**Background**

A steel fabricator runs its own welding cells on two shifts and repairs its machines with its own fitters. It needs a floor-standing six-axis arc welding robot arm that carries its wire feeder, wire spool and torch. The controller cabinet, welding power source and work table are separate machines. The work lies in front of the robot and to both sides.

**Goals**

- Carry 6 kg at the tool flange, with its centre of mass up to 100 mm ahead of the flange and 100 mm off its axis. The 6 kg feeder and a 15 kg spool ride on the robot as well.
- Reach 1,423 mm from the base axis to the wrist centre.
- Sweep at least 280° about the base.
- Turn at 150°/s or more on the three main axes and 250°/s or more on the wrist axes.
- Repeat a taught position within ±0.1 mm at the flange.
- Bring the wire tip back within 0.5 mm after a torch change, without reteaching.
- Let fitters change motors, belts and cables with the robot on its stand.

**Constraints**

- 400 robots a year.
- At most 220 kg, with welding equipment and a full spool.
- The stand's top flange takes four M16 screws from below, on 270 by 170 mm.
- Tool flange to ISO 9409-1-40-4-M6.
- Wire spools are 300 mm across and 100 mm wide.
- The torch carries 350 A. None of it may pass through the robot's bearings.
- IP54, among spatter and grinding dust.
- The cabinet supplies servo power, 24 V for brakes and serial encoder lines.
- The maker is a machine builder with general-purpose machine tools. This volume does not pay for hard moulds, and robots are assembled by hand.

## Design

**What the shoulder has to hold up**

The hardest load is the arm stretched out level. I split the reach into a shoulder 200 mm forward of the base axis, a 560 mm lower arm, and a forearm whose axis lies 130 mm above the elbow joint and runs 650 mm to the wrist centre. That gives 200 + 560 + √(650² + 130²) = 1,423 mm.

Until castings can be weighed, I estimate 17 kg for the lower arm, 19 kg for the elbow with its drives, 7 kg for the forearm and 2 kg for the wrist. With the payload 1.46 m from the shoulder and the feeder on the elbow, J2 holds about 370 N m. A size 40 cycloidal reducer is rated at 412 N m, so it holds the arm without a balancer. The next size down, at 167 N m, cannot.

This settles where the spool goes. On the elbow, 15 kg at about 0.5 m would add 74 N m and take J2 past its rating. The spool therefore stands on the turret, and only the feeder rides above.

J2's peak of 1,029 N m leaves 660 N m for acceleration. The stretched arm's inertia is about 33 kg m², so it gains 20 rad/s² and reaches 150°/s in 0.13 s. The 2 kW motor gives 6.4 × 121 = 774 N m at its rating and about three times that in bursts, so the reducer sets the limit. J1 uses the same reducer. J3 sees about 100 N m and takes the size 20, rated at 167.

**Turning the base without winding up its cables**

J1's motor stands on the turret, on the axis, which leaves no hole for cables. A hollow reducer would free the centre, but needs an offset motor and another gear stage. I stand the reducer on a hollow pedestal instead and lay the harness in a trough round it. Each side has three 8 mm strands that turn back in a loop of 70 mm radius, nearly nine strand diameters. The loops roll at half the turret's speed and follow J1 over ±165°. A cord draws a new harness through with the turret in place.

From the turret the cables run in a divisible conduit outside the lower arm and plug in inside the elbow, behind a hand hole.

The torch hose is 38 mm thick, while J4's reducer has a 29 mm bore. Taking the hose inside would need a larger reducer there. It runs outside, where a fitter can change it quickly, though it can snag. Forearm and wrist have threads for hose clips, but the clips aren't in the model yet and must be added before release.

**A slim wrist with its motors further back**

A wrist motor with brake and encoder is 96 mm long, and the forearm is 104 mm across its side faces. Two motors won't fit at the wrist, so they lie across the forearm, 240 and 175 mm behind it, and drive by toothed belts. The last three axes meet in one point, which keeps the controller's geometry simple.

J5 has a strain wave reducer in the right cheek of the fork. J6's drive comes in along the J5 axis from the left, turns the corner through mitre gears and ends in a reducer behind the flange. With the gears before the reducer, their backlash is divided by 50. Tilting J5 also turns this train, and the controller corrects for it.

At the payload's limit, J5 holds 6 × 9.81 × 0.237 = 14 N m plus about 1 for the wrist, against 18 rated. J6 holds 5.9 against 7. J4 sees the same 15 N m against 35. Its motor lies beside the forearm axis and drives by belt, so the bore stays free for the wrist cables.

The torch is tilted 14° and its neck bends another 28°. That puts the wire tip on the J6 axis, 406 mm ahead of the flange, so J6 turns the torch about the weld point.

A phenolic disc 8 mm thick and four bushes keep the torch bracket off the flange. One dowel enters the disc from each side, and neither goes right through.

**Links that come out of sand**

At 400 a year I choose sand castings. Welded links would cost fitting and straightening on every robot, and die casting needs a hard mould. The base is cast iron. The turret is ductile iron, because its stop lug is struck in bending. The castings from the lower arm outward are A356 in the T6 temper, because their weight loads J2.

Casting asks for draft, about 3 mm to mill off each seat, and ways out for the cores. The lower arm's core leaves through both hub pockets and a window, later closed with a rubber plug. Its walls are about 8 mm. At the waist the section has about 2.7 × 10⁶ mm⁴, so J2's full peak gives 1.03 × 10⁶ × 52 / (2.7 × 10⁶) = 20 MPa, against about 60 that sand-cast A356-T6 stands in fatigue. Stiffness matters here more than strength.

Flat covers and motor plates are laser cut. Shafts, stop pins and the tool flange are turned. Motors, reducers, belts, pulleys, mitre gears, bearings, seals, feeder and torch are bought.

**When an axis runs too far**

J1 to J3 each have a steel pin with a urethane sleeve, just beyond the controller's limits. At J2, the drive's peak and the arm's weight press with (1,029 + 370) / 0.117 = 12.0 kN, and the 30 mm pin begins to yield at about 305 × 2,650 / 63 = 12.8 kN. That margin is thin and rests on the estimated 370 N m: if the weighed parts use it up, J2's drive needs a lower torque limit. A full-speed overrun is meant to bend the pin, which is then drawn by its M12 thread. J1's pin lifts out through a notch in the turret.

**Putting it together, and taking it apart**

The turret gets its two drives on the bench, is set on the base, and J1's carrier is screwed to the base from below. The base plate follows, then the connector plate, lower arm and elbow. Wrist and forearm are built as one unit, whose J4 reducer is screwed to the elbow from inside. Covers, feeder, torch and spool come last. Notches across each joint take a gauge blade for zeroing.

J1's reducer is the awkward repair. Its carrier screws lie under the pedestal, so the robot must come off its plate. I accept that for a reducer, but would not for a motor or cable.

The plate takes the stand's screws on 270 by 170 mm. I allow 1,800 N m of overturning: J2's peak of 1,029, about 1.2 kN of inertia force at the shoulder's height of 0.4 m, and the weight ahead of the base. Across the shorter pitch that is 1,800 / (2 × 0.17) = 5.3 kN a screw, and tipping over a corner puts about 6.3 kN on one. An overrun that bends J2's pin may double that. M16 screws of class 8.8 yield at 157 × 640 N = 100 kN, so it is modest.

**Against the brief**

- Payload: to be tested. The torques above are within the ratings of J2 to J6, but J2's 370 of 412 N m rests on estimated masses, and the tilting moments on the reducers' bearings are still to be checked. The 412 is rated at 15 rpm, while J2 turns at up to 29, so the reducers' life over two shifts must be worked out from the welding cycle.
- Reach: met, 1,423 mm.
- Sweep: the joint and its harness give 330°. The current and gas hoses that hang behind the arm need slack at both ends, which is to be tested.
- Speed: met. The main motors turn at 3,025 rpm for 150°/s and the wrist motors at no more than 3,375 rpm for 250°/s. All allow 5,000.
- Repeatability: to be tested.
- Torch change: the torch seats on a shoulder, and a 6 mm key in a 6.05 mm keyway sets its direction. In a 6.2 mm keyway the play alone could move the wire tip by 0.49 mm from end to end, which leaves almost nothing for the spread between torches. The keyway is milled to +0.03 mm and the torches are bought with keys to h9, at most 0.03 mm under size. The play is then no more than 0.11 mm, and the tip moves by 0.49 × 0.11 / 0.2 = 0.27 mm. The spread between torches is to be tested.
- Repair on the stand: not met yet. Motors, belts and cables can all be changed there, but the brakes are in the motors, so the arm must be propped before J2's or J3's comes off, and the wrist before a motor or belt of J4 to J6 does. The robot must come with bolt-on struts across J2 and J3 and a stay that holds the wrist and torch. All must adjust, since a dead motor leaves the arm where it stopped, and their strength is to be worked out from the 370, 100 and 15 N m above.
- Mass: 199 kg estimated against 220, to be weighed.
- Stand, tool flange and spool: met, to the given sizes: four M16 on 270 by 170 mm, four M6 on a 40 mm circle with a 25 mm pilot, and a 300 by 100 mm spool under a 324 mm cover.
- Welding current: no metal path through the tool joint; each robot's insulation is to be tested. The wire is live too, but its hub, its guide and the feeder's case are plastic.
- IP54: to be tested. J4 to J6 have lip seals and covers are set in gasket, but the motors of J1 to J3 and the reducers of J2 and J3 depend on their own sealing, so those motors are bought to IP65. Only a rubber lip, which runs on the base's milled top, closes the gap under the turret. I expect trouble there first. Felt would soak up splashed water, and the 2 mm gap alone leaves a lip no room to bend, so it sits in a recess 4 mm deep, behind a rim that shields it from spatter. Even if it pressed with 0.1 N on each millimetre, at a friction of 1, it would hold J1 back by 0.1 × 829 × 0.132 = 11 N m, against 412 rated.
- Volume and tooling: none of the pieces we make needs a hard mould. Cost isn't worked out.

One limit remains: with the wire conduit fitted, the arm can't fold under itself. The work in front and to both sides stays within reach, as the conduit turns with the turret.

The model that follows has no struts or stay. They hold up its release, because a falling arm can injure a fitter.

design.py (build123d, millimetres) builds the pieces and their assembly, and ends with product, the parts list, where each made piece names the folder of its shop programs. Its other words: bodies: what moves as one, the first standing still; joins: how the copies of a body hold; joints: a tree, each at 0 in the pose drawn; couples: gears, screws, belts and cables; cables: drawn only; order: each copy with the way it comes from, and how far; show: about six seconds of the product at work; stands: false if it is held, hung or bolted down; mounted: what a wall, door or bench holds; yearly: how many are made in a year; spec: the ratings, loads, sizes and flows of such a product; drives: what moves each axis; tools: tool points with their payload. Part 1 of 5:

FILE: design.py
"""Six-axis arc welding robot, 6 kg, 1423 mm reach, with wire feeder, spool and torch.

Each link is drawn with x forward, y to the robot's left and z up, about its own joint.
"""

import math
from bisect import bisect
from functools import cache
from itertools import accumulate
from typing import NamedTuple

from build123d import *


UP, DOWN, FRONT, REAR, LEFT, RIGHT = (0, 0, 1), (0, 0, -1), (1, 0, 0), (-1, 0, 0), (0, 1, 0), (0, -1, 0)


class Cap(NamedTuple):
    pitch: float
    head: float  # across the head of an ISO 4762 screw, which is as high as its thread is wide
    key: float
    clear: float


METRIC = {3: Cap(0.5, 5.5, 2.5, 3.4), 4: Cap(0.7, 7, 3, 4.5), 5: Cap(0.8, 8.5, 4, 5.5), 6: Cap(1, 10, 5, 6.6),
          8: Cap(1.25, 13, 6, 9), 10: Cap(1.5, 16, 8, 11), 12: Cap(1.75, 18, 10, 13.5), 16: Cap(2, 24, 14, 18)}


class Seat(NamedTuple):
    """A round recess, sunk from a face, with a lead-in."""
    face: Plane
    d: float
    depth: float
    lead: float = 0.5


class Holes(NamedTuple):
    """Like holes in one face. kind: drill, ream or tap; head: a counterbore's diameter and depth."""
    face: Plane
    points: list
    d: float
    depth: float
    kind: str = "drill"
    through: bool = False
    head: tuple = ()
    fine: float = 0

    @property
    def pitch(self):
        return self.fine or METRIC[self.d].pitch

    @property
    def core(self):
        return round((self.d - self.pitch) * 10 + 0.01) / 10

    @property
    def drilled(self):
        return self.depth + 2.5 * self.pitch


class Slot(NamedTuple):
    """A round-ended slot, sunk from a face, between the centres of its ends."""
    face: Plane
    start: tuple
    end: tuple
    width: float
    depth: float
    lead: float = 0

    @property
    def outline(self):
        with BuildSketch() as outline:
            SlotCenterPoint((Vector(self.start) + Vector(self.end)) / 2, self.end, self.width)
        return outline.sketch


def facing(x, y, z, way):
    """The face at a point that looks this way."""
    return Plane((x, y, z), x_dir=LEFT if way[0] else FRONT, z_dir=way)


def circle_of(count, pcd, start=0):
    turns = [math.radians(start + 360 * k / count) for k in range(count)]
    return [(pcd / 2 * math.cos(t), pcd / 2 * math.sin(t)) for t in turns]


def corners(across, along):
    return [(u * across / 2, v * along / 2) for u, v in ((1, 1), (-1, 1), (-1, -1), (1, -1))]


def opposite(points):
    """The same pattern on the face that meets it."""
    return [(u, -v) for u, v in points]


def polar(radius, angle):
    """x and z of a point at an angle forward of upright."""
    return radius * math.sin(math.radians(angle)), radius * math.cos(math.radians(angle))


# ---------------------------------------------------------------- links and pose
PLATE_T = 30
SHOULDER_Z, SHOULDER_X = 370, 200
ARM_L = 560
ELBOW_Z = 130
FOREARM_L = 650
WRIST_L = 115
POSE = {"J1": -9, "J2": 14, "J3": 14, "J4": 12, "J5": 60, "J6": 90}  # from an upright arm and a level forearm
TRAVEL = {"J1": (-165, 165), "J2": (-75, 135), "J3": (-170, 83), "J4": (-180, 180), "J5": (-130, 130), "J6": (-360, 360)}

BASE = Pos(0, 0, PLATE_T) * Rot(0, 0, -90)
TURRET = BASE * Rot(0, 0, POSE["J1"])
ARM = TURRET * Pos(SHOULDER_X, 0, SHOULDER_Z) * Rot(0, POSE["J2"], 0)
ELBOW = ARM * Pos(0, 0, ARM_L) * Rot(0, POSE["J3"], 0)
FOREARM = ELBOW * Pos(0, 0, ELBOW_Z) * Rot(POSE["J4"], 0, 0)
WRIST = FOREARM * Pos(FOREARM_L, 0, 0) * Rot(0, POSE["J5"], 0)
FLANGE = WRIST * Pos(WRIST_L, 0, 0) * Rot(POSE["J6"], 0, 0)

STOCK, DRAFT = 3, 1.5  # on the castings' machined faces; degrees
MARK_W, MARK_DEPTH, MARK_SUNK = 4, 5, 2.5  # a joint is at zero when a gauge blade lies in the notches of both its links


def zero_mark(face, rim_r, angle=0):
    """A notch in the rim of a face."""
    ends = [circle_of(1, 2 * r, angle)[0] for r in (rim_r - MARK_SUNK + MARK_W / 2, rim_r + MARK_W)]
    return Slot(face, *ends, MARK_W, MARK_DEPTH)


# ---------------------------------------------------------------- motors and cycloidal reducers
class Motor(NamedTuple):
    """AC servo with brake and encoder; its flange face is z = 0, and the shaft points up."""
    name: str
    square: float
    stator: float
    brake: float
    encoder: float
    cap_d: float
    flange_t: float
    pilot_d: float
    pilot: float
    pcd: float
    screw: int
    shaft_d: float
    shaft: float
    grams: int


J1_MOTOR = Motor("AC servo motor 130 frame IP65 1.5 kW 4.8 Nm 3000 rpm (5000 at most), 24 V brake, 17-bit encoder", 130, 125, 42, 38, 66, 12, 110, 6, 145, 8, 22, 55, 7600)
J2_MOTOR = Motor("AC servo motor 130 frame IP65 2 kW 6.4 Nm 3000 rpm (5000 at most), 24 V brake, 17-bit encoder", 130, 175, 42, 38, 66, 12, 110, 6, 145, 8, 22, 55, 9800)
J3_MOTOR = Motor("AC servo motor 100 frame IP65 1 kW 3.2 Nm 3000 rpm (5000 at most), 24 V brake, 17-bit encoder", 100, 128, 38, 22, 104, 10, 95, 3, 115, 8, 19, 48, 4800)
J4_MOTOR = Motor("AC servo motor 60 frame 200 W 0.64 Nm 3000 rpm (5000 at most), 24 V brake, 17-bit encoder", 60, 62, 32, 22, 54, 6.5, 50, 3, 70, 4, 11, 30, 1300)
WRIST_MOTOR = Motor("AC servo motor 40 frame 100 W 0.32 Nm 3000 rpm (5000 at most), 24 V brake, 17-bit encoder", 40, 50, 28, 18, 38, 5, 30, 2.5, 46, 4, 8, 14.5, 620)


class Cycloid(NamedTuple):
    """Two-stage cycloidal reducer; its case's mounting face is z = 0, the output is up and the motor below."""
    name: str
    flange_d: float
    flange_t: float
    body_d: float
    spigot: float
    body: float
    out_d: float
    out: float
    pcd: float
    screw: int
    out_pcd: float
    out_screw: int
    dowel: tuple  # diameter and length
    motor: float  # from the mounting face to the motor's flange
    sleeve_d: float
    seal_d: float
    grams: int


SIZE_40 = Cycloid("cycloidal reducer RV-40E-121", 190, 24, 160, 22, 42, 135, 54, 175, 8, 96, 12, (10, 24), 54, 35, 52, 9300)
SIZE_20 = Cycloid("cycloidal reducer RV-20E-121", 145, 20, 124, 18, 35, 105, 47, 135, 6, 72, 10, (8, 20), 46, 30, 47, 4700)
CYCLOID_RATIO = 121
CASE_SCREWS, CARRIER_SCREWS = 16, 6
GREASE_ROOM, PILOT_DEPTH, SEAL_T = 4, 5, 7
WASHERS = {10: (20, 10.5, 0, 2), 12: (24, 13, 0, 2.5)}  # ISO 7089, hardened to 300 HV, under the carriers' class 12.9 screws


def case_seats(face, gear):
    """The room for a reducer's spigot, and the way for its input gear."""
    return [Seat(face, gear.body_d, gear.spigot + GREASE_ROOM, 1), Seat(face, gear.seal_d - 6, gear.motor, 0)]


def case_taps(face, gear):
    return Holes(face, circle_of(CASE_SCREWS, gear.pcd, 180 / CASE_SCREWS), gear.screw, 2 * gear.screw + 2, "tap")


def motor_seats(face, gear, motor):
    """The motor's pilot, and the lip seal behind it."""
    return [Seat(face, motor.pilot_d, motor.pilot + 1), Seat(face.offset(-motor.pilot - 1), gear.seal_d, SEAL_T + 2)]


def motor_taps(face, motor):
    return Holes(face, circle_of(4, motor.pcd, 45), motor.screw, 2 * motor.screw + 1, "tap")


def grease_inlet(face, gear):
    """Beside the motor. Grease passes from here through the discs and bearings to the middle of the carrier."""
    return Holes(face, [((gear.body_d - 13) / 2, 0)], 6, gear.motor - gear.spigot - GREASE_ROOM, "tap", True)


def grease_outlet(holes):
    """In the middle of a link's carrier screws."""
    return holes._replace(points=[(0, 0)], d=6, kind="tap")


def carrier_seat(face, gear):
    return Seat(face, gear.out_d, PILOT_DEPTH, 1)


def carrier_holes(face, gear, depth):
    return Holes(face.offset(-PILOT_DEPTH), circle_of(CARRIER_SCREWS, gear.out_pcd), METRIC[gear.out_screw].clear, depth, through=True)


def dowel_hole(face, points, dowel):
    """For half of a dowel's length; the dowel stands 1 off the floor."""
    return Holes(face, points, dowel[0], dowel[1] / 2 + 1, "ream")


DOWEL_FLOAT, DOWEL_LEAD = 0.5, 0.3  # a slot leaves its dowel free by so much each way; its lead-in


def dowel_slot(face, points, dowel):
    """For the free half of a dowel. It is H7 wide and points at the pilot or the other dowel, so that its own dowel only clocks the piece."""
    hole, at = dowel_hole(face, points, dowel), Vector(*points)
    ends = [at + at.normalized() * way * DOWEL_FLOAT for way in (-1, 1)]
    return Slot(face, *((end.X, end.Y) for end in ends), hole.d, hole.depth, DOWEL_LEAD)


def carrier_dowel(gear):
    """In a carrier's face, between two screws."""
    return dowel_hole(facing(0, 0, gear.out, UP), [(0, -gear.out_pcd / 2)], gear.dowel)


def carrier_slot(face, gear):
    """It clocks a link to its carrier."""
    return dowel_slot(face.offset(-PILOT_DEPTH), opposite(carrier_dowel(gear).points), gear.dowel)


# ---------------------------------------------------------------- stops, 1 to 4 degrees beyond the controller's limits
class Stop(NamedTuple):
    """A pin of normalised steel that stands on the floor of its socket. fit: its size over the socket's; sleeve: bore, outside and length of its urethane buffer."""
    d: float
    height: float
    socket: float
    fit: float
    sleeve: tuple


# Each pin stays elastic (305 MPa) under its drive's peak torque and the arm's weight. An overrun at full speed, the rotor's energy included,
# trips the drive, squeezes the buffer and bends the pin, which is then drawn by its thread and renewed:
#        drive and weight   first yield   bends at   overrun   bent by
#   J1       6.9 kN           10.4 kN      17.6 kN    313 J     18 mm
#   J2      12.0 kN           12.8 kN      21.8 kN    231 J     11 mm
#   J3       7.2 kN            9.0 kN      15.3 kN     58 J      4 mm
STOP_PRESS, STOP_SLIP = 0.04, -0.04
STOPS = {"J1": Stop(25, 60, 36, STOP_SLIP, (20, 30, 30)), "J2": Stop(30, 72, 38, STOP_PRESS, (30, 46, 26)), "J3": Stop(25, 61, 40, STOP_PRESS, (25, 40, 24))}


def stop_socket(face, joint):
    return Seat(face, STOPS[joint].d, STOPS[joint].socket)


# ---------------------------------------------------------------- base
PLATE_W, PLATE_EDGE = 320, 1
FOOT_W, FOOT_T, FOOT_R = 310, 22, 24
ANCHOR_PITCH, ANCHOR_SEAT_Z, ANCHOR_L = 260, 20, 50
BASE_R, BASE_H, BASE_ROOM_R = 136, 140, 126
HAUNCH = ((268, 70, FOOT_T - 1), (224, 60, 130))  # width, corner radius and height of the corner haunches
PEDESTAL_R, PEDESTAL_WALL, TROUGH_Z, TROUGH_FILLET = 85, 13, 18, 5  # the reducer stands on a hollow pedestal, inside a trough for the harness
HUB_R, HUB_Z, HOLDER_Z, HUB_TOP = 76, 97, 116, 125  # the pedestal's head: its neck, underside, shoulder and top
DRAIN_WAY, DRAIN_Z = 24, 56  # through the pedestal's wall
BOX_FRONT, BOX_REAR, BOX_W, BOX_H, BOX_WALL = -172, -245, 330, 165, 10
BOX_MOUTH, BOX_MID = (264, 112), 80
NECK_W, NECK_FLOOR, NECK_ROOF = 180, 19, 122
STOP_X, STOP_SUNK, STOP_SWAY = -154, 24, 11  # the J1 stop pin stands in a slot, in which it can bend both ways
STOP_BOSS = (-176, 30, 70)  # its rear face, half width and underside
FOOT_DOWEL, DOWELS = (10, 24), [(0, 143), (0, -143)]
LOOP_R, LOOP_TURN, LOOP_TOP = 111, 125, 165  # each loop of the harness lies so far round the trough, and comes back at this height
STRAND_D, STRANDS = 8, 3  # side by side in each loop, right and left of the pedestal
LINER_T = 2  # the loops roll on a smooth ring on the trough's floor
CLIP_TURN, CLIP_ARM, CLIP_T = 30, 18, 1

ANCHORS = Holes(facing(0, 0, ANCHOR_SEAT_Z, UP), corners(ANCHOR_PITCH, ANCHOR_PITCH), METRIC[16].clear, ANCHOR_SEAT_Z, through=True)
ANCHOR_SEATS = [Seat(facing(x, y, FOOT_T + 6, UP), 33, FOOT_T + 6 - ANCHOR_SEAT_Z, 0) for x, y in ANCHORS.points]
JACK_TAPS = Holes(facing(0, 0, 0, DOWN), corners(190, 284), 8, FOOT_T, "tap", True)  # they hold the casting on the mill
BASE_DOWEL = dowel_hole(JACK_TAPS.face, DOWELS[:1], FOOT_DOWEL)
BASE_DOWEL_SLOT = dowel_slot(JACK_TAPS.face, DOWELS[1:], FOOT_DOWEL)
HUB_FACE = facing(0, 0, HUB_TOP, UP)
HUB_SEAT, HUB_DOWEL_SLOT = carrier_seat(HUB_FACE, SIZE_40), carrier_slot(HUB_FACE, SIZE_40)
HUB_HOLES = carrier_holes(HUB_FACE, SIZE_40, HUB_TOP - PILOT_DEPTH - HUB_Z)._replace(face=facing(0, 0, HUB_Z, DOWN), head=(26, STOCK))
HUB_OUTLET = grease_outlet(HUB_HOLES)._replace(head=(14, STOCK))
STOP_SLOT = Slot(facing(STOP_X, 0, BASE_H, UP), (0, -STOP_SWAY), (0, STOP_SWAY), STOPS["J1"].d + 4, STOP_SUNK)
J1_SOCKET = stop_socket(STOP_SLOT.face.offset(-STOP_SUNK), "J1")._replace(lead=0)
STOP_LOCK = Holes(facing(STOP_BOSS[0], 0, 98, REAR), [(0, 0)], 6, STOP_X - STOP_BOSS[0] - STOPS["J1"].d / 2 + 1, "tap", True)  # its set screw is reached behind the connector plate
BASE_EARTH = Holes(facing(STOP_BOSS[0], -19, 95, REAR), [(0, 0)], 6, 14, "tap", head=(16, 1.5))  # on a bare face
CLIP_TAPS = Holes(facing(0, 0, TROUGH_Z, UP), [circle_of(1, 2 * (LOOP_R - CLIP_ARM), 180 + way * CLIP_TURN)[0] for way in (1, -1)], 5, 9, "tap")
BASE_MARK = zero_mark(facing(0, 0, BASE_H, UP), BASE_R, 90)
BOX_FACE = facing(BOX_REAR, 0, BOX_MID, REAR)
BOX_TAPS = Holes(BOX_FACE, corners(280, 126) + corners(94, 126), 5, 12, "tap", True)
PLATE_TAPS = Holes(facing(0, 0, PLATE_T, UP), ANCHORS.points, 16, PLATE_T, "tap", True)
STAND_TAPS = PLATE_TAPS._replace(points=corners(270, 170))  # for screws from below, through the stand's top flange, where a spanner reaches them with the robot on
PLATE_DOWELS = dowel_hole(PLATE_TAPS.face, DOWELS, FOOT_DOWEL)
PLATE_HOLD_TAPS = PLATE_TAPS._replace(points=circle_of(2, 220), d=8)  # under the foot; they hold the plate on the mill

# ---------------------------------------------------------------- turret
SKIRT_Z, SKIRT_WALL = BASE_H + 2, 8
DISC_R, DISC_LOW, DISC_HIGH = 163, 186, 214
J1_FACE = facing(0, 0, HUB_TOP - PILOT_DEPTH + SIZE_40.out, DOWN)
DECK_Z = J1_FACE.origin.Z + SIZE_40.motor
J1_MOTOR_FACE = facing(0, 0, DECK_Z, UP)
DECK_D = 180
LUG = [(125, 146), (160, 146), (166, 190), (125, 190)]  # J1 stop lug
LUG_HALF = 22
STOP_NOTCH_W, STOP_NOTCH_R, STOP_NOTCH_DEPTH = 64, 12, 39  # in the disc's left edge: with J1 at +90 the stop pin lifts out through it, bent and with its buffer on
STOP_NOTCH_FACE = facing(0, BASE_R + 1, DISC_HIGH + 4, UP)
DRUM_R, DRUM_END, DRUM_WALL, J2_Y = 100, -133, 8, 76
DRUM_CAP_D, DRUM_CAP_T, DRUM_BOSS = 198, 6, 14
DRUM_TAPS = Holes(facing(SHOULDER_X, DRUM_END, SHOULDER_Z, RIGHT), circle_of(4, 186, 70), 4, 12, "tap")
DRUM_PORTS = [Holes(Plane(Pos(SHOULDER_X, y, SHOULDER_Z) * Rot(0, turn, 0) * Pos(0, 0, DRUM_R + 2)), [(0, 0)], 6, DRUM_WALL + 2.5, "tap", True)  # plugged taps for hose brackets
              for y, turn in ((-122, 10), (-30, 10), (-122, 100))]
J2_FACE = facing(SHOULDER_X, J2_Y, SHOULDER_Z, LEFT)
J2_MOTOR_FACE = facing(SHOULDER_X, J2_Y - SIZE_40.motor, SHOULDER_Z, RIGHT)
SADDLE = [(98, 204), (150, 196), (176, 214), (244, 290), (200, 370), (104, 362)]  # carries the drum
SADDLE_END, SADDLE_WALL = -126, 44
JUNCTION_X, JUNCTION_L, JUNCTION_W, JUNCTION_TOP, JUNCTION_WALL = -128, 68, 124, 292, 12
JUNCTION_TAPS = Holes(facing(JUNCTION_X, 0, JUNCTION_TOP, UP), corners(54, 108), 4, 9, "tap")
CABLE_WAY, CABLE_WAY_X = (24, 64, 9), -120  # up into the junction box: size and corner radius, and place
TURRET_CLAMP, TURRET_CLAMP_SUNK, STRAND_WAYS = (25, 90, 5), 10, [(5, 6), (-5, 6), (-5, 17)]  # for the loops' moving ends; where the strands of each pass, the innermost first
TURRET_CLAMP_TAPS = Holes(facing(CABLE_WAY_X, 0, DECK_Z, UP), [(0, 39), (0, -39)], 5, 10, "tap")
CONDUIT_THREAD, CONDUIT_Z = 32, 263
TURRET_CONDUIT = Holes(facing(JUNCTION_X, JUNCTION_W / 2 - 2, CONDUIT_Z, LEFT), [(0, 0)], CONDUIT_THREAD, 14, "tap", True, fine=1.5)  # it runs out past the box's round corners
HOLD_TAPS = Holes(facing(0, 0, DISC_LOW - 2, DOWN), [(40, 145), (40, -145), (-100, 112), (-110, -102)], 8, 36, "tap", True)  # they hold the casting on the mill
EYE_TAPS = [Holes(facing(SHOULDER_X, 36, SHOULDER_Z + DRUM_R + 2, UP), [(0, 0)], 12, 24, "tap", head=(32, 2.5)),  # for three DIN 580 eyes round the folded arm's centre of mass
            Holes(facing(0, 0, DISC_HIGH + 4, UP), [(68, -125), (-40, 136)], 12, 25.5, "tap", head=(32, 4.5))]
TURRET_MARKS = {"J1": zero_mark(facing(0, 0, SKIRT_Z, DOWN), BASE_R, -90), "J2": zero_mark(J2_FACE, DRUM_R)}
SPOOL_X, SPOOL_PAD_Y, SPOOL_PAD = -50, -118, (92, 44)
SPOOL_TAPS = Holes(facing(SPOOL_X, SPOOL_PAD_Y, DECK_Z, UP), [(28, 0), (-28, 0)], 10, 16, "tap")
J2_PIN_R, J3_PIN_R = 124, 96  # the stop posts lie opposite the middle of each range
J2_PIN = polar(J2_PIN_R, 180 + sum(TRAVEL["J2"]) / 2)
J2_SOCKET = stop_socket(facing(SHOULDER_X + J2_PIN[0], J2_Y, SHOULDER_Z + J2_PIN[1], LEFT), "J2")

# ---------------------------------------------------------------- lower arm
J3_Y = 72
ARM_LOW_FACE = facing(0, J2_Y + SIZE_40.out - PILOT_DEPTH, 0, RIGHT)
ARM_TOP_FACE = facing(0, J3_Y + SIZE_20.out - PILOT_DEPTH, ARM_L, RIGHT)
ARM_LOW_R, ARM_TOP_R = 100, 72
ARM_ROWS = [(-100, 150, 212, -100, 100, 5), (25, 151, 214, -97, 97, 5), (75, 154, 220, -78, 78, 4.5), (130, 156, 226, -62, 62, 4),
            (210, 158, 230, -54, 54, 4), (300, 157, 226, -51, 51, 4), (400, 147, 208, -52, 52, 4), (480, 136, 186, -61, 61, 4.5),
            (545, 130, 174, -71, 71, 5), (632, 130, 172, -72, 72, 5)]
ARM_ROOM_ROWS = [(-92, 158, 197, -92, 92, 4), (25, 159, 198, -89, 89, 4), (75, 162, 204, -70, 70, 4), (130, 164, 212, -54, 54, 3.5),
                 (210, 166, 222, -46, 46, 3.5), (300, 165, 218, -43, 43, 3.5), (400, 155, 199, -44, 44, 3.5), (480, 144, 173, -52, 52, 4),
                 (545, 139, 158, -62, 62, 4), (623, 139, 157, -63, 63, 4)]
ARM_WINDOW = Slot(facing(0, 159, 195, RIGHT), (0, -18), (0, 18), 36, 10)  # the core's middle print, shut by a rubber plug
ARM_WINDOW_SEAT = ARM_WINDOW._replace(face=ARM_WINDOW.face.offset(STOCK), width=ARM_WINDOW.width + 8, depth=STOCK)
ARM_LOW_BAR, ARM_TOP_BAR = (58, 100, 124, 34), (-114, -80, 88, 34)  # stop bars: from, to, half length and depth
LOW_COVER = Seat(facing(0, 222, 0, LEFT), 144, 15, 0)
TOP_COVER = Seat(facing(0, 184, ARM_L, LEFT), 116, 17, 0)
COVER_LAND = 8  # the core leaves this much metal under and round each cover's seat
LOW_POCKET = Seat(LOW_COVER.face, 122, 72, 0)
TOP_POCKET = Seat(TOP_COVER.face, 94, 49, 0)
LOW_COVER_TAPS = Holes(LOW_COVER.face.offset(-LOW_COVER.depth), circle_of(4, 132, 45), 4, 14, "tap", True)
TOP_COVER_TAPS = Holes(TOP_COVER.face.offset(-TOP_COVER.depth), circle_of(4, 105, 45), 4, 14, "tap", True)
ARM_LOW_HOLES = carrier_holes(ARM_LOW_FACE, SIZE_40, 20)
ARM_TOP_HOLES = carrier_holes(ARM_TOP_FACE, SIZE_20, 16)
ARM_DOWEL_SLOTS = {"J2": carrier_slot(ARM_LOW_FACE, SIZE_40), "J3": carrier_slot(ARM_TOP_FACE, SIZE_20)}
ARM_OUTLETS = {"J2": grease_outlet(ARM_LOW_HOLES), "J3": grease_outlet(ARM_TOP_HOLES)}
ARM_MARKS = {"J2": zero_mark(ARM_LOW_FACE, ARM_LOW_R - 4), "J3": zero_mark(ARM_TOP_FACE, ARM_TOP_R - 4)}
BAR_TAPS = [Holes(face, [(way * (half - 10), (z0 + z1) / 2) for way in (1, -1)], 8, depth, "tap", True)  # they hold the casting on the mill
            for face, (z0, z1, half, depth) in ((ARM_LOW_FACE, ARM_LOW_BAR), (ARM_TOP_FACE, ARM_TOP_BAR))]
CLAMP_Y, CLAMP_ZS, CLAMP_PAD = 232, (100, 190), (26, 66)  # pads for the conduit's supports
CLAMP_TAPS = [Holes(facing(0, CLAMP_Y, z, LEFT), [(26, 0), (-26, 0)], 6, 12, "tap") for z in CLAMP_ZS]
ARM_PADS = [facing(0, CLAMP_Y, z, LEFT) for z in (*CLAMP_ZS, 400)]  # the casting rests on the third one in the mill

# ---------------------------------------------------------------- elbow
J3_FACE = facing(0, J3_Y, 0, LEFT)
J3_MOTOR_FACE = facing(0, J3_Y - SIZE_20.motor, 0, RIGHT)
ELBOW_REAR, ELBOW_FRONT, ELBOW_TOP, ELBOW_HUB_R = -100, 180, 200, 75
ELBOW_ROWS = [(ELBOW_REAR - 6, 63, 204, -68, 68, 6), (-60, 62, 204, -70, 70, 6), (95, 62, 204, -70, 70, 6), (135, 62, 201, -69, 69, 3.5),
              (162, 64, 196, -66, 66, 2.2), (ELBOW_FRONT + 6, 66, 194, -64, 64, 2)]
ELBOW_ROOM_ROWS = [(ELBOW_REAR - 40, 80, 184, -52, 52, 4), (-88, 80, 184, -52, 52, 4), (-60, 73, 186, -58, 61, 4), (90, 73, 186, -58, 61, 4),
                   (125, 76, 186, -56, 58, 3), (147, 80, 180, -50, 50, 2.2)]
ELBOW_WEB, J3_BOSS_R, CONDUIT_BOSS = 182, 24, 26  # the height of the milled left side, and its bosses for the stop pin and the conduit
J3_PIN = polar(J3_PIN_R, -sum(TRAVEL["J3"]) / 2)
J3_SOCKET = stop_socket(facing(J3_PIN[0], J3_Y, J3_PIN[1], LEFT), "J3")
ELBOW_CONDUIT = Holes(facing(85, J3_Y, 145, LEFT), [(0, 0)], CONDUIT_THREAD, 17, "tap", True, fine=1.5)
HATCH_FACE, HATCH, HATCH_DEPTH = facing(-8, J3_Y, 134, LEFT), (110, 70, 20), 20  # a hand hole before the plugs of the arm's harness
HATCH_TAPS = Holes(HATCH_FACE, corners(112, 72), 4, 10, "tap")
J3_MOTOR_SEAT, WING_SEAT, BELT_SEAT = (61, 55), 58, 52  # how far each milled face runs
PUSH_HOLES = Holes(J3_FACE, [p for p in case_taps(J3_FACE, SIZE_20).points if abs(p[0]) > 64], 5, SIZE_20.motor + STOCK, through=True)  # they hold the casting on the mill
J4_BELT_SPAN = 134.7  # 400 mm belt on 20 and 32 teeth
WING_END, WING_H, WING_X = -190, 106, (92, 104)  # the J4 motor's flange
BELT_BOX_END, BELT_BOX_H, BELT_BOX_X = -180, 80, 138
BELT_WAY = (103, 129, 62, -164)  # from x, to x, height and end
WING_FACE = facing(WING_X[0], -J4_BELT_SPAN, ELBOW_Z, REAR)
WING_BORE = Seat(WING_FACE, 54, 14, 0)
WING_TAPS = Holes(WING_FACE, corners(76, 78), 5, 12, "tap")
BELT_FACE = facing(BELT_BOX_X, -131, ELBOW_Z, FRONT)
BELT_BORE = Seat(BELT_FACE, 52, 12, 0)
BELT_TAPS = Holes(BELT_FACE, corners(74, 50), 4, 11, "tap")
J4_X = 162  # seat of the J4 reducer
J4_FACE = facing(J4_X, 0, ELBOW_Z, FRONT)
J4_SEATS = [Seat(facing(ELBOW_FRONT, 0, ELBOW_Z, FRONT), 114, ELBOW_FRONT - J4_X), Seat(J4_FACE, 62, 18)]
J4_SEAL_SEAT = Seat(J4_SEATS[0].face, 120, SEAL_T)
J4_WALL = 13  # the reducer's screws go in from inside the elbow, through this wall
J4_HOLES = Holes(J4_FACE, circle_of(8, 76, 22.5), METRIC[4].clear, J4_WALL, through=True)
J4_SCREW_SEAT = Seat(facing(J4_X - J4_WALL - 5, 0, ELBOW_Z, REAR), 87, 5, 0)
ELBOW_MARKS = {"J3": zero_mark(J3_FACE, ELBOW_HUB_R - 1), "J4": zero_mark(J4_SEATS[0].face, 64.5, 90)}
REAR_FACE = facing(ELBOW_REAR, 0, 132, REAR)
REAR_TAPS = Holes(REAR_FACE, corners(102, 102), 4, 9, "tap")
TOP_TAPS = Holes(facing(0, 0, ELBOW_TOP, UP), [(92, 0), (20, 28), (20, -28), (-70, 28), (-70, -28)], 8, 18, "tap", True)
HOOD_TAPS = Holes(facing(WING_X[0] + 6.5, WING_END, ELBOW_Z, RIGHT), [(0, 30), (0, -30)], 4, 10, "tap")
HOOD_REAR_TAPS = Holes(REAR_FACE, [(-60, 25), (-60, -25)], 4, 9, "tap")
LEAD_HOLE = Holes(facing(-62, -72, ELBOW_Z - 10, RIGHT), [(0, 0)], 22, 20, through=True)  # for the J4 motor's leads

# ---------------------------------------------------------------- forearm
ROOT_X, ROOT_T, ROOT_D, TUBE_R = 186, 10, 118, 43
SIDE_FROM = 290
SIDE_Y, FORK_GAP, CHEEK_Y, CHEEK_R, CHEEK_BOSS_R = 52, 41, 36, 47, 43
FOREARM_ROWS = [(ROOT_X + 4, -TUBE_R, TUBE_R, -TUBE_R, TUBE_R, 2), (292, -TUBE_R, TUBE_R, -TUBE_R, TUBE_R, 2), (318, -47, 47, -44, 44, 2.8),
                (346, -56, 56, -45, 45, 6), (380, -57, 57, -46, 46, 7), (520, -57, 57, -46, 46, 7), (FOREARM_L, -56, 56, -45, 45, 7)]
FOREARM_ROOM_ROWS = [(ROOT_X + 14, -36, 36, -36, 36, 2), (292, -36, 36, -36, 36, 2), (322, -39, 39, -37, 37, 2.6), (356, -45, 45, -38, 38, 4),
                     (385, -45, 45, -39, 39, 4), (514, -45, 45, -39, 39, 4)]
THROAT = ((0, 563), (30, 550), (52, 518))  # height and x of the fork's sloping root
WINDOW_X, WINDOW = 438, (124, 48)
BULKHEAD_X, BULKHEAD_T, BULKHEAD_WAY = 328, 6, 40  # its grommet grips the wrist harness, a finger's length behind the windows
ROOT_FACE = facing(ROOT_X, 0, 0, REAR)
ROOT_LIP = 2.5
ROOT_SEATS = [Seat(ROOT_FACE.offset(ROOT_LIP), 110, ROOT_LIP), Seat(ROOT_FACE, 40, 16, 0)]
GUARD_SEAT = Seat(ROOT_FACE, 62, 3)  # the J4 reducer shuts the guard tube's flange in it
ROOT_TAPS = Holes(ROOT_FACE, circle_of(12, 100, 15), 4, 8.5, "tap")
J4_DOWEL, WRIST_DOWEL = (4, 12), (3, 10)
J4_DOWEL_AT, J5_DOWEL_AT, J6_DOWEL_AT = [(50, 0)], [(-25, 0)], [(0, 12.5)]  # in the reducers' outputs
ROOT_DOWEL_SLOT = dowel_slot(ROOT_FACE, J4_DOWEL_AT, J4_DOWEL)
THROAT_TAP = Holes(facing(541, -6, 42, UP), [(0, 0)], 6, 21, "tap", head=(13, 9))  # for a hose clip
FOREARM_MARKS = {"J4": zero_mark(ROOT_SEATS[0].face, ROOT_D / 2, -90),
                 "J5": Slot(facing(FOREARM_L, 0, CHEEK_R, UP), (0, CHEEK_Y), (0, SIDE_Y - 5), MARK_W, MARK_SUNK)}
SIDES = {"J5": facing(0, -SIDE_Y, 0, RIGHT), "J6": facing(0, SIDE_Y, 0, LEFT)}
BELT_SPAN = {"J5": 240, "J6": 175}  # 580 and 450 mm belts on 20 teeth
COVER_POINTS = [(355, 0), (524, 31), (524, -31), (592, 31), (592, -31)]
COVER_TAPS = [Holes(face, COVER_POINTS, 4, 13, "tap") for face in SIDES.values()]
SLIDE_POINTS = corners(32, 57)
SLIDE_TAPS = {j: Holes(face, [(FOREARM_L - BELT_SPAN[j] + u, v) for u, v in SLIDE_POINTS], 4, 16, "tap") for j, face in SIDES.items()}
JACK_PIN_X, JACK_PIN_D, JACK_PIN_L = 529, 6, 24  # each belt's tensioning screw bears on a pin
JACK_PINS = {j: Holes(face, [(JACK_PIN_X, 0)], JACK_PIN_D, 9, "ream") for j, face in SIDES.items()}
J5_SUNK, J5_CHEEK = 9, 9.5  # the right cheek's bore takes the reducer's pilot, and the seal beyond it
J5_FACE = facing(FOREARM_L, J5_SUNK - SIDE_Y, 0, RIGHT)
J5_SEATS = [Seat(J5_FACE.offset(J5_SUNK), 80.6, J5_SUNK), Seat(J5_FACE, 66, J5_CHEEK + STOCK)]
J5_CHEEK_SEAT = Seat(facing(FOREARM_L, J5_FACE.origin.Y + J5_CHEEK + 5, 0, LEFT), 2 * CHEEK_BOSS_R, 5, 0)
J5_TAPS = Holes(J5_FACE, circle_of(8, 73, 22.5), 3, J5_CHEEK, "tap", True)
SUPPORT_SEAT = Seat(facing(FOREARM_L, SIDE_Y, 0, LEFT), 47.01, 20)  # 47 H7, bored in line with the J5 pilot: the 6005 bearing floats in it

# ---------------------------------------------------------------- wrist
WRIST_SIDE_D = 92
WRIST_HALF, WRIST_R, NOSE_D, NOSE_X, NOSE_END = 31, 35, 76, 62, 98
WRIST_ROWS = [(-WRIST_R, -33.5, 33.5, -WRIST_R, WRIST_R, 7), (10, -33.5, 33.5, -WRIST_R, WRIST_R, 7), (38, -33.5, 33.5, -36, 36, 5),
              (48, -35, 35, -37, 37, 3), (57, -38, 38, -38, 38, 2.1), (NOSE_X + 6, -38, 38, -38, 38, 2)]
CARTRIDGE_X = 26  # from the wrist centre to each bevel cartridge's flange
NOSE_FACE = facing(NOSE_X, 0, 0, FRONT)
CARTRIDGE_FACES = [facing(CARTRIDGE_X, 0, 0, FRONT), facing(0, CARTRIDGE_X, 0, LEFT)]
CARTRIDGE_POINTS = circle_of(4, 37, 45)
NOSE_SEATS = [Seat(NOSE_FACE, 48, NOSE_X - CARTRIDGE_X), Seat(CARTRIDGE_FACES[0], 24, CARTRIDGE_X + 13)]
NOSE_TAPS = Holes(NOSE_FACE, circle_of(8, 63, 22.5), 3, 7, "tap")
TRUNNION_SEATS = [Seat(facing(0, WRIST_HALF, 0, LEFT), 47, WRIST_HALF - CARTRIDGE_X), Seat(CARTRIDGE_FACES[1], 24, CARTRIDGE_X + WRIST_HALF)]  # right through
CARTRIDGE_TAPS = [Holes(face, CARTRIDGE_POINTS, 4, 7, "tap") for face in CARTRIDGE_FACES]
WRIST_PLUG = Holes(facing(19, 6, WRIST_R + 0.5, UP), [(0, 0)], 6, 28, "tap", True, head=(12, 2))  # to grease the bevel gears
WRIST_OUTLET = WRIST_PLUG._replace(face=facing(0, -16, -WRIST_R - 0.5, DOWN))  # beyond the gears; it is opened while greasing
WRIST_TAPS = Holes(facing(7, 4.5, WRIST_R + 0.5, UP), [(0, 7.5), (0, -7.5)], 4, 8.5, "tap")  # plugged; for a hose clip
WRIST_MARK = Slot(facing(0, 0, WRIST_R, UP), (0, WRIST_HALF - 10), (0, WRIST_HALF + MARK_W), MARK_W, MARK_SUNK)
TILT_SEAT = Seat(facing(0, -WRIST_HALF, 0, RIGHT), 60, 2)
TILT_TAPS = Holes(TILT_SEAT.face.offset(-TILT_SEAT.depth), circle_of(8, 50, 22.5), 3, 7, "tap")
TILT_DOWEL_SLOT = dowel_slot(TILT_TAPS.face, J5_DOWEL_AT, WRIST_DOWEL)

# ---------------------------------------------------------------- strain wave reducers: each seat is z = 0
class StrainWave(NamedTuple):
    """Half sections as (radius, z) corners; race: radius, z and half size of the crossed rollers."""
    name: str
    ratio: int
    fixed: list
    output: list
    wave: list
    race: tuple
    grams: tuple  # fixed ring, output, rollers, wave generator


SIZE_25 = StrainWave("strain wave reducer size 25, 50:1, hollow shaft, crossed roller bearing", -50,
                     [(19.5, -10), (31, -10), (31, 0), (44, 0), (44, 22), (29, 22), (29, 2), (19.5, 2)],
                     [(44.2, 6), (54, 6), (55, 8), (55, 24), (27.5, 24), (27.5, 4), (28.7, 4), (28.7, 22.5), (44.2, 22.5)],
                     [(14.5, -51), (19, -51), (19, 5), (27.3, 5), (27.3, 17), (19, 17), (19, 20), (14.5, 20)], (44.1, 10, 2.2), (660, 620, 20, 380))
SIZE_17 = StrainWave("strain wave reducer size 17, 81:1, input shaft, crossed roller bearing", 81,
                     [(30.2, -6), (40, -6), (40, 0), (33, 0), (33, 5), (30.2, 5)],
                     [(4.3, -6), (30, -6), (30, 14), (0, 14), (0, 12), (20, 12), (20, 0), (4.3, 0)],
                     [(0, -23.5), (4, -23.5), (4, -13.5), (5, -13.5), (5, -7), (4, -7), (4, 1), (19.7, 1), (19.7, 11), (0, 11)], (30.1, 1.5, 1.6), (130, 290, 8, 100))
SIZE_14 = StrainWave("strain wave reducer size 14, 50:1, sealed crossed roller bearing", -50,
                     [(19, -4), (24, -4), (24, 0), (35, 0), (35, 8), (27, 8), (27, 33), (23.5, 33), (23.5, 29.5), (19.7, 29.5), (19.7, 20), (19, 20)],
                     [(0, 19), (17.5, 19), (17.5, 0), (18.5, 0), (18.5, 20.5), (19.5, 20.5), (19.5, 33), (15.5, 33), (15.5, 39), (0, 39)],
                     [(4, -5.5), (8, -5.5), (8, 1), (17.3, 1), (17.3, 8), (6.5, 8), (6.5, 5), (4, 5)], (19.6, 26, 3), (380, 175, 16, 60))
J4_RING_TAPS = Holes(facing(0, 0, 0, DOWN), J4_HOLES.points, 4, 14, "tap")
J4_RING_HOLES = Holes(facing(0, 0, 6, DOWN), ROOT_TAPS.points, METRIC[4].clear, 18, through=True)
J4_RING_DOWEL = dowel_hole(facing(0, 0, 24, UP), J4_DOWEL_AT, J4_DOWEL)
J4_SHAFT_TAPS = Holes(facing(0, 0, SIZE_25.wave[0][1], DOWN), circle_of(6, 33.5), 3, 8, "tap")
J5_RING_HOLES = Holes(facing(0, 0, -6, DOWN), J5_TAPS.points, METRIC[3].clear, 6, through=True)
J5_HUB_HOLES = Holes(J5_RING_HOLES.face, TILT_TAPS.points, METRIC[3].clear, 20, through=True, head=(6, 6))
J5_HUB_DOWEL = dowel_hole(facing(0, 0, 14, UP), J5_DOWEL_AT, WRIST_DOWEL)
J5_SEAL = [(32, 5), (33.1, 5), (33.1, 10.5), (32.7, 11), (30.5, 11), (29.8, 7), (30.9, 6.5), (31.3, 9.5), (32, 9.5)]  # free half section: tight in the cheek's bore, its lip on 60
J6_SEAL = (47, 38, 29.5, 33)  # free size; its lip runs on 39
J6_RING_HOLES = Holes(facing(0, 0, 8, UP), NOSE_TAPS.points, METRIC[3].clear, 8, through=True)
J6_HUB_TAPS = Holes(facing(0, 0, 39, UP), circle_of(6, 17), 4, 11, "tap")
J6_HUB_DOWEL = dowel_hole(J6_HUB_TAPS.face, J6_DOWEL_AT, WRIST_DOWEL)
O_RING_CORD, O_RING_GROOVE, CARRIER_RING_D = 3, (4, 2.4), 45


# ---------------------------------------------------------------- belt drives, HTD 5M, 9 wide
class Pulley(NamedTuple):
    """A screw and washer in the shaft's end draw it against a shoulder, over a key to DIN 6885."""
    teeth: int
    bore: float
    key: float
    screw: int
    hub: float = 0  # its length, toward the shoulder

    @property
    def radius(self):
        return self.teeth * BELT_PITCH / (2 * math.pi) - 0.57


BELT_PITCH, BELT_W, BELT_BACK = 5, 9, 1.7
SMALL_PULLEY, J4_MOTOR_PULLEY, J4_PULLEY = Pulley(20, 8, 2, 3), Pulley(20, 11, 4, 4, 15), Pulley(32, 38, 0, 3)
PULLEY_L, PULLEY_RIM, PULLEY_LIP = 12.5, 1.25, 2.5
GROOVE_R, GROOVE_DEPTH, GROOVE_FLANK, GROOVE_TIP = 1.6, 2.16, 6, 0.48  # HTD 5M to ISO 13050
WASHER_Z, END_WASHER_T, SHAFT_END = 10.5, 1, 10  # from a pulley's inner face
J4_PULLEY_WEB, J4_PULLEY_WAY = 5, 27.5  # this one is screwed to the hollow shaft's end
J4_PULLEY_HOLES = Holes(facing(0, 0, PULLEY_L, UP), J4_SHAFT_TAPS.points, METRIC[3].clear, J4_PULLEY_WEB, through=True)
J4_PULLEY_X, WRIST_PULLEY_Y = 106, 56.5
MOTOR_PLATE_T, J4_PLATE_T, SLIDE = 4, 6, 2
J4_PLATE, WRIST_PLATE = (94, 94), (48, 67)
JACK_LUG, JACK_Z, JACK_X, JACK_SCREW = (16, 18), 12, 512, 20  # width and height; the screw's height; the lug's front on the forearm


def key_seat(pulley, z=0):
    """In a shaft on which the pulley's inner face stands at z."""
    half = pulley.key / 2
    return Slot(facing(pulley.bore / 2, 0, z, FRONT), (0, 1 - pulley.hub + half), (0, SHAFT_END - 1 - half), pulley.key, 0.6 * pulley.key)


def end_tap(pulley, z=0):
    return Holes(facing(0, 0, z + SHAFT_END, UP), [(0, 0)], pulley.screw, 2 * pulley.screw + 2, "tap")


# ---------------------------------------------------------------- J6 bevel drive, from the wrist centre outward
MITRE_TEETH, MITRE_MODULE, MITRE_BACKLASH = 20, 1, 0.08
MITRE_BLANK = [(4, 7.5), (6.1, 7.5), (7.3, 6.3), (10.7, 9.3), (8, 12), (8, 20), (5.2, 20), (5.2, 20.5), (4, 20.5)]
MITRE_SHIM = (10.4, 8.1, 20.5, 21)  # behind each gear; chosen from 0.3 to 0.7 to set the backlash
MITRE_SCREW_Z = 16
BEARINGS = {"688": (8, 10.6, 16, 5), "6005": (25, 32, 47, 12)}  # bore, inner ring, outside, width
BEVEL_BEARING_ZS, SUPPORT_Y, CIRCLIP = (21, 44), 36.5, (23.9, 30, 1.2)
BEVEL_SPACER = (10.4, 8.1, BEVEL_BEARING_ZS[0] + BEARINGS["688"][3], BEVEL_BEARING_ZS[1])  # between the inner rings: it takes the press's force past the balls
BEVEL_FLOAT = 0.03  # the spacer is ground so much longer than its cartridge's web, so that the bearings have no preload
BEVEL_SEAL_D, BEVEL_SEAL_T = 10, 4  # a lip seal on each shaft's ground collar keeps the gears' grease from the belt and the J6 reducer
JOURNAL_D, TRUNNION_D = 8.004, 25.006  # ground to k5: only the bearings' inner rings are tight
CARTRIDGE_SEAT_D, CARTRIDGE_SPIGOT_D, CARTRIDGE_END = 16.005, 23.99, 54  # ground to H6, in which the outer rings slide, and to h6
CARTRIDGE_OUTSIDE = [(11.5, 21), (CARTRIDGE_SPIGOT_D / 2, 21.5), (CARTRIDGE_SPIGOT_D / 2, CARTRIDGE_X), (23, CARTRIDGE_X), (23, 30), (14.7, 30), (14.7, SUPPORT_Y),
                     (TRUNNION_D / 2, SUPPORT_Y), (TRUNNION_D / 2, CARTRIDGE_END - 0.5), (12, CARTRIDGE_END)]
CARTRIDGE_INSIDE = [(8.4, 21), (CARTRIDGE_SEAT_D / 2, 21.4), (CARTRIDGE_SEAT_D / 2, 26), (6.75, 26), (6.75, 44 - BEVEL_FLOAT), (CARTRIDGE_SEAT_D / 2, 44 - BEVEL_FLOAT),
                    (CARTRIDGE_SEAT_D / 2, CARTRIDGE_END - 0.4), (8.4, CARTRIDGE_END)]
CARTRIDGE_GROOVE = (CIRCLIP[0], SUPPORT_Y + 12, SUPPORT_Y + 13.3)
CARTRIDGE_HOLES = Holes(facing(0, 0, 30, UP), CARTRIDGE_POINTS, METRIC[4].clear, 4, through=True)
BEVEL_SHAFT = [(3.5, 7.5), (3.99, 8), (3.99, 20.5), (JOURNAL_D / 2, 21), (JOURNAL_D / 2, 49), (BEVEL_SEAL_D / 2, 49), (BEVEL_SEAL_D / 2, WRIST_PULLEY_Y - 0.6),
               (BEVEL_SEAL_D / 2 - 0.2, WRIST_PULLEY_Y), (3.99, WRIST_PULLEY_Y), (3.99, WRIST_PULLEY_Y + SHAFT_END - 0.5), (3.5, WRIST_PULLEY_Y + SHAFT_END)]
BEVEL_RELIEF = (7.6, 28, 42)  # between the journals
BEVEL_KEYS = [key_seat(SMALL_PULLEY, z) for z in (MITRE_SCREW_Z - SHAFT_END / 2 - 0.5, WRIST_PULLEY_Y)]  # for the gear, and for the pulley or the J6 wave generator
BEVEL_TAP = end_tap(SMALL_PULLEY, WRIST_PULLEY_Y)

# ---------------------------------------------------------------- nose and tool flange
CAP_OUTSIDE = [(NOSE_D / 2 - 0.5, 0.3), (NOSE_D / 2, 0.8), (NOSE_D / 2, NOSE_END - NOSE_X - 2), (NOSE_D / 2 - 2, NOSE_END - NOSE_X)]
CAP_INSIDE = [(35.6, 0.3), (35.1, 0.8), (35.1, 8), (27.2, 8), (27.2, 33.5), (16.5, 33.5), (16.5, NOSE_END - NOSE_X)]
CAP_HOLES = Holes(facing(0, 0, NOSE_END - NOSE_X, UP), NOSE_TAPS.points, METRIC[3].clear, NOSE_END - NOSE_X - 8, through=True, head=(6, 7))
CAP_MARK = Slot(CAP_HOLES.face, (NOSE_D / 2 - 11, 0), (NOSE_D / 2 + MARK_W, 0), MARK_W, 1)
FLANGE_D, FLANGE_T, FLANGE_PILOT, FLANGE_PCD, FLANGE_RECESS = 50, 16, 25, 40, 6.3  # ISO 9409-1-40-4-M6: the recess is clear for a spigot 6 long
FLANGE_OUTSIDE = [(FLANGE_D / 2 - 0.5, -FLANGE_T), (FLANGE_D / 2, 0.5 - FLANGE_T), (FLANGE_D / 2, -0.5), (FLANGE_D / 2 - 0.5, 0)]
FLANGE_INSIDE = [(16, -FLANGE_T), (15.5, 0.5 - FLANGE_T), (15.5, 2 - FLANGE_T), (3.5, 2 - FLANGE_T), (3.5, -FLANGE_RECESS), (FLANGE_PILOT / 2, -FLANGE_RECESS),
                 (FLANGE_PILOT / 2, -0.5), (FLANGE_PILOT / 2 + 0.5, 0)]
FLANGE_HOLES = Holes(facing(0, 0, -FLANGE_RECESS, UP), J6_HUB_TAPS.points, METRIC[4].clear, FLANGE_T - 2 - FLANGE_RECESS, through=True, head=(7.5, 4.2))
FLANGE_PIN_SLOT = dowel_slot(facing(0, 0, 2 - FLANGE_T, DOWN), opposite(J6_DOWEL_AT), WRIST_DOWEL)
FLANGE_MARK = zero_mark(facing(0, 0, -FLANGE_T, DOWN), FLANGE_D / 2)
FLANGE_TAPS = Holes(Plane.XY, circle_of(4, FLANGE_PCD, 45), 6, FLANGE_T, "tap", True)
FLANGE_DOWEL = Holes(Plane.XY, [(0, FLANGE_PCD / 2)], 6, 7, "ream")
INSULATOR_D, INSULATOR_T, SPIGOT, TOOL_DOWEL_L = 56, 8, 2.5, 12  # disc and bushes keep the welding current out of the wrist
INSULATOR = [(FLANGE_PILOT / 2 - 0.5, -SPIGOT), (FLANGE_PILOT / 2 - 0.03, 0.5 - SPIGOT), (FLANGE_PILOT / 2 - 0.03, 0), (INSULATOR_D / 2, 0), (INSULATOR_D / 2, INSULATOR_T),
             (FLANGE_PILOT / 2 - 0.03, INSULATOR_T), (FLANGE_PILOT / 2 - 0.03, INSULATOR_T + SPIGOT - 0.5), (FLANGE_PILOT / 2 - 0.5, INSULATOR_T + SPIGOT)]
INSULATOR_HOLES = Holes(facing(0, 0, INSULATOR_T, UP), FLANGE_TAPS.points, METRIC[6].clear, INSULATOR_T, through=True)
INSULATOR_DOWELS = Holes(INSULATOR_HOLES.face, circle_of(2, FLANGE_PCD, 90), 6, INSULATOR_T, "ream", True)  # one dowel from each side
BUSH_D, BUSH_L, BUSH_COLLAR, WASHER_T = 9, 18, (18, 2), 1.6  # a wide washer spreads each screw's pull over the collar

BUSH_OUTSIDE = [(BUSH_D / 2 - 0.35, -BUSH_L), (BUSH_D / 2 - 0.05, 0.3 - BUSH_L), (BUSH_D / 2 - 0.05, 0), (BUSH_COLLAR[0] / 2, 0), (BUSH_COLLAR[0] / 2, BUSH_COLLAR[1])]
BUSH_INSIDE = [(3.2, -BUSH_L), (3.2, BUSH_COLLAR[1])]

# ---------------------------------------------------------------- torch and its bracket
TORCH_X, TORCH_Z, TORCH_TILT = 123, 134, 14  # the middle of the clamp, from the flange
TORCH_IN_FLANGE = Pos(TORCH_X, 0, TORCH_Z) * Rot(0, 90 + TORCH_TILT, 0)
TORCH_D, CLAMP_D, CLAMP_L, CLAMP_FOOT = 48, 68, 42, 35.5
BRACKET_W, BRACKET_T, BRACKET_HEEL, BRACKET_LEG, BRACKET_BEVEL = 50, 19, -31, 24, 16
BRACKET_FACE = facing(INSULATOR_T, 0, 0, REAR)
BRACKET_PILOT = Seat(BRACKET_FACE, FLANGE_PILOT, SPIGOT + 0.5)
BRACKET_DOWEL = Holes(BRACKET_FACE, FLANGE_DOWEL.points, 6, 7, "ream")
BRACKET_HOLES = Holes(BRACKET_FACE, FLANGE_TAPS.points, BUSH_D, BRACKET_T, through=True)
CLAMP_FOOT_TAPS = Holes(facing(CLAMP_FOOT, 0, 0, FRONT), [(18, 0), (-18, 0)], 6, 13, "tap")
LEG_HOLES = Holes(Plane(TORCH_IN_FLANGE * CLAMP_FOOT_TAPS.face.location).reverse(), CLAMP_FOOT_TAPS.points, METRIC[6].clear, BRACKET_LEG, through=True)
PINCH_Y, PINCH_HALF, PINCH_END, SLIT = -41, 11, -48, 2
PINCH_HOLE = Holes(facing(-PINCH_HALF, PINCH_Y, 0, REAR), [(0, 0)], METRIC[5].clear, PINCH_HALF, through=True)
PINCH_TAP = Holes(facing(PINCH_HALF, PINCH_Y, 0, FRONT), [(0, 0)], 5, PINCH_HALF, "tap", True)
COLLAR = (38, -46, -CLAMP_L / 2)  # diameter, from and to, along the torch
BOOT = (58, 30, CLAMP_L / 2, 114)  # its shoulder seats on the clamp
TORCH_KEY = Slot(facing(0, 0, CLAMP_L / 2, UP), (0, TORCH_D / 2 - 3), (0, TORCH_D / 2 + 1), 6, 8)  # on the torch's body
TORCH_KEYWAY = TORCH_KEY._replace(width=TORCH_KEY.width + 0.05, depth=TORCH_KEY.depth + 1, lead=0.5)  # milled to +0.03; the key only finds the neck's direction, and the clamp holds it
NECK_D, NECK_STRAIGHT, NECK_R, NECK_BEND = 19, 168, 95, 28
GAS_WAY = 6  # for wire and shielding gas
TIP_HOLDER, NOZZLE, WIRE_TIP = (8, 30), (30, 92), 107  # beyond the bend

# ---------------------------------------------------------------- covers
COVER_R, COVER_FROM, COVER_END_R, COVER_H, COVER_WALL, COVER_EDGE, COVER_BOSS = 39, 385, 46, 23, 4, 14, 11  # the left cover is as deep as the right one
COVER_TOP_R, COVER_SLOPE, COVER_SEAT = 25, 50, 9  # its flat crown, the lean of the crown's sides, and the height of the screws' seats
SIDE_COVER_HOLES = Holes(facing(0, 0, COVER_H, UP), COVER_POINTS, METRIC[4].clear, COVER_H, through=True, head=(8, COVER_H - COVER_SEAT))
LID_T = 4
REAR_COVER, BELT_COVER, BELT_COVER_T = (132, 26), (88, 64, 7), 3
HOOD_T, HOOD_HALF, HOOD_FRONT, HOOD_H, HOOD_TAB = 1.5, 55.5, 103, 119.5, (34, 138.5)
HATCH_COVER, HATCH_COVER_T = (128, 88, 9), 3
GLANDS = {12: (15, 16.7, 22, 6), 20: (24, 26, 28, 14)}  # by thread: across flats, across the nut, height, and the largest lead that it takes
MOTOR_LEAD_D, J3_LEAD_D, ENCODER_LEAD_D = 14, 12, 6  # over screen and jacket: 4 x 4 mm2 and 4 x 2.5 mm2, each with a brake pair; three pairs
LID_POWER_GLANDS = Holes(facing(0, 0, LID_T, UP), [(0, 33), (0, -33)], 20, LID_T, "tap", True, fine=1.5)
LID_SIGNAL_GLANDS = LID_POWER_GLANDS._replace(points=[(12, 0), (-12, 0)], d=12)
REAR_BLOCK, REAR_BLOCK_V, REAR_BLOCK_ROOM = (76, 28, 42), -27, (46, 22, 12)  # the sockets on the rear cover, and the room in their back from which J3's leads come
REAR_POWER_GLAND = LID_POWER_GLANDS._replace(points=[(10, REAR_BLOCK_V)])
REAR_SIGNAL_GLAND = LID_SIGNAL_GLANDS._replace(points=[(-16, REAR_BLOCK_V)])
REAR_BLOCK_TAPS = Holes(Plane.XY, [(31, REAR_BLOCK_V), (-31, REAR_BLOCK_V)], 4, 10, "tap")
ARM_PLUG, ARM_PLUG_NOSE, ARM_PLUG_US = (22, 14, 20), (20, 12, 8), (-25, 0, 25)  # slim enough to pass the conduit's threads
WRIST_PLUG_D, WRIST_PLUG_L, WRIST_PLUG_NOSE = 12, 16, (9, 7)  # one on each lead of the wrist harness, slim enough to pass the guard tube beside the others
WRIST_SOCKET_U, WRIST_SOCKET_X, WRIST_SOCKET_PITCH = -20, 16, 15  # in the block's underside
WRIST_CLIP_D, WRIST_CLIP_ARM, WRIST_CLIP_TURN = 15, 14, 110
WRIST_CLIP_TAP = Holes(facing(0, 0, LID_T, UP), [(18, 21)], 5, LID_T, "tap", True)


# ---------------------------------------------------------------- connector plate, battery and cable holder
class Socket(NamedTuple):
    """A heavy-duty bulkhead housing: its place, its length, and that of its cut-out and between its screws."""
    at: tuple
    length: float
    cut: float
    pitch: float

    @property
    def points(self):
        return corners(self.pitch, 32)


PANEL, PANEL_T = (300, 142), 4
POWER_SOCKET, SIGNAL_SOCKET = Socket((-20, 27), 140, 112, 130), Socket((3, -27), 93, 65, 83)  # sizes 24B and 10B, so that neither takes the other's plug
SOCKET_W, SOCKET_H, SOCKET_CUT, SOCKET_BACK = 43, 29, 35, 14
SOCKET_TAPS = Holes(facing(0, 0, PANEL_T, UP), [(s.at[0] + u, s.at[1] + v) for s in (POWER_SOCKET, SIGNAL_SOCKET) for u, v in s.points], 4, PANEL_T, "tap", True)
EARTH_TAP, EARTH_WASHER = Holes(SOCKET_TAPS.face, [(-90, -30)], 6, PANEL_T, "tap", True), (11, 6.4, 0, 0.7)
DRAIN_TAP, DRAIN_D, DRAIN_L = Holes(SOCKET_TAPS.face, [(-113, 30)], 12, PANEL_T, "tap", True, fine=1.5), 6, 16  # where J1's old grease comes out
BATTERY_U, BATTERY_COVER, BATTERY_WINDOW = 93, (74, 118, 2), (50, 106)
BATTERY_TAPS = Holes(SOCKET_TAPS.face.shift_origin((BATTERY_U, 0, PANEL_T)), corners(63, 90), 4, PANEL_T, "tap", True)
BOARD, BOARD_HOLES, STANDOFF_L = (44, 100, 1.6), corners(35, 91), 8
BOARD_SOCKET, CELL_HOLDER, CELL_RIVETS = (14, 13.75), (-10, 26), [(-4, 23.25), (-16, -23.23)]  # the first pin of each; the holder's holes
STANDOFF_HOLES = Holes(facing(0, 0, BATTERY_COVER[2], UP), BOARD_HOLES, 4.2, BATTERY_COVER[2], through=True)
HOLDER_R, HOLDER_T, HOLDER_EDGE = BASE_ROOM_R - 3, 15, 2  # a ring that turns on the pedestal, with a notch for each harness loop
HOLDER_BORE = Seat(facing(0, 0, 0, DOWN), 2 * HUB_R + 1, HOLDER_T, 1)
NOTCH_TURN, NOTCH_W, NOTCH_ROOT = 158, 42, 96
GUARD_R, GUARD_END = GUARD_SEAT.d / 2 - 0.15, ROOT_X + GUARD_SEAT.depth
GUARD_OUTSIDE = [(12.5, 98), (13, 98.5), (13, ROOT_X + 0.1), (GUARD_R, ROOT_X + 0.1), (GUARD_R, GUARD_END - 0.5), (GUARD_R - 0.5, GUARD_END)]
GUARD_INSIDE = [(12, 98), (11, 99), (11, GUARD_END - 1), (12, GUARD_END)]
WRIST_BUNDLE = corners(6, 6)  # the four leads of J5 and J6, side by side in the guard tube: power above, encoder below
WRIST_LEADS = [(y, z, 6 if z > 0 else 5) for y, z in corners(12, 26)]  # in the forearm's grommet
J4_LEADS = [(0, 5, 5), (0, -5, 6)]
SKIRT_SEAT = Seat(facing(0, 0, SKIRT_Z, DOWN), 264, 4, 0)  # the rim left round it shields the seal
SKIRT_SEAL = [(128.2, SKIRT_Z + 4), (131.8, SKIRT_Z + 4), (131.8, SKIRT_Z + 1.6), (129.8, SKIRT_Z + 1.6), (132.5, SKIRT_Z - 2), (131.9, SKIRT_Z - 2.6),
              (128.2, SKIRT_Z + 1)]  # free half section: the base's top bends its lip up by 0.6, inside the zero marks
CONDUIT_D, CONDUIT_RISE, FITTING_L = 28.5, 23, 34

# ---------------------------------------------------------------- wire feeder and spool
BRACKET_PLATE_T = 6
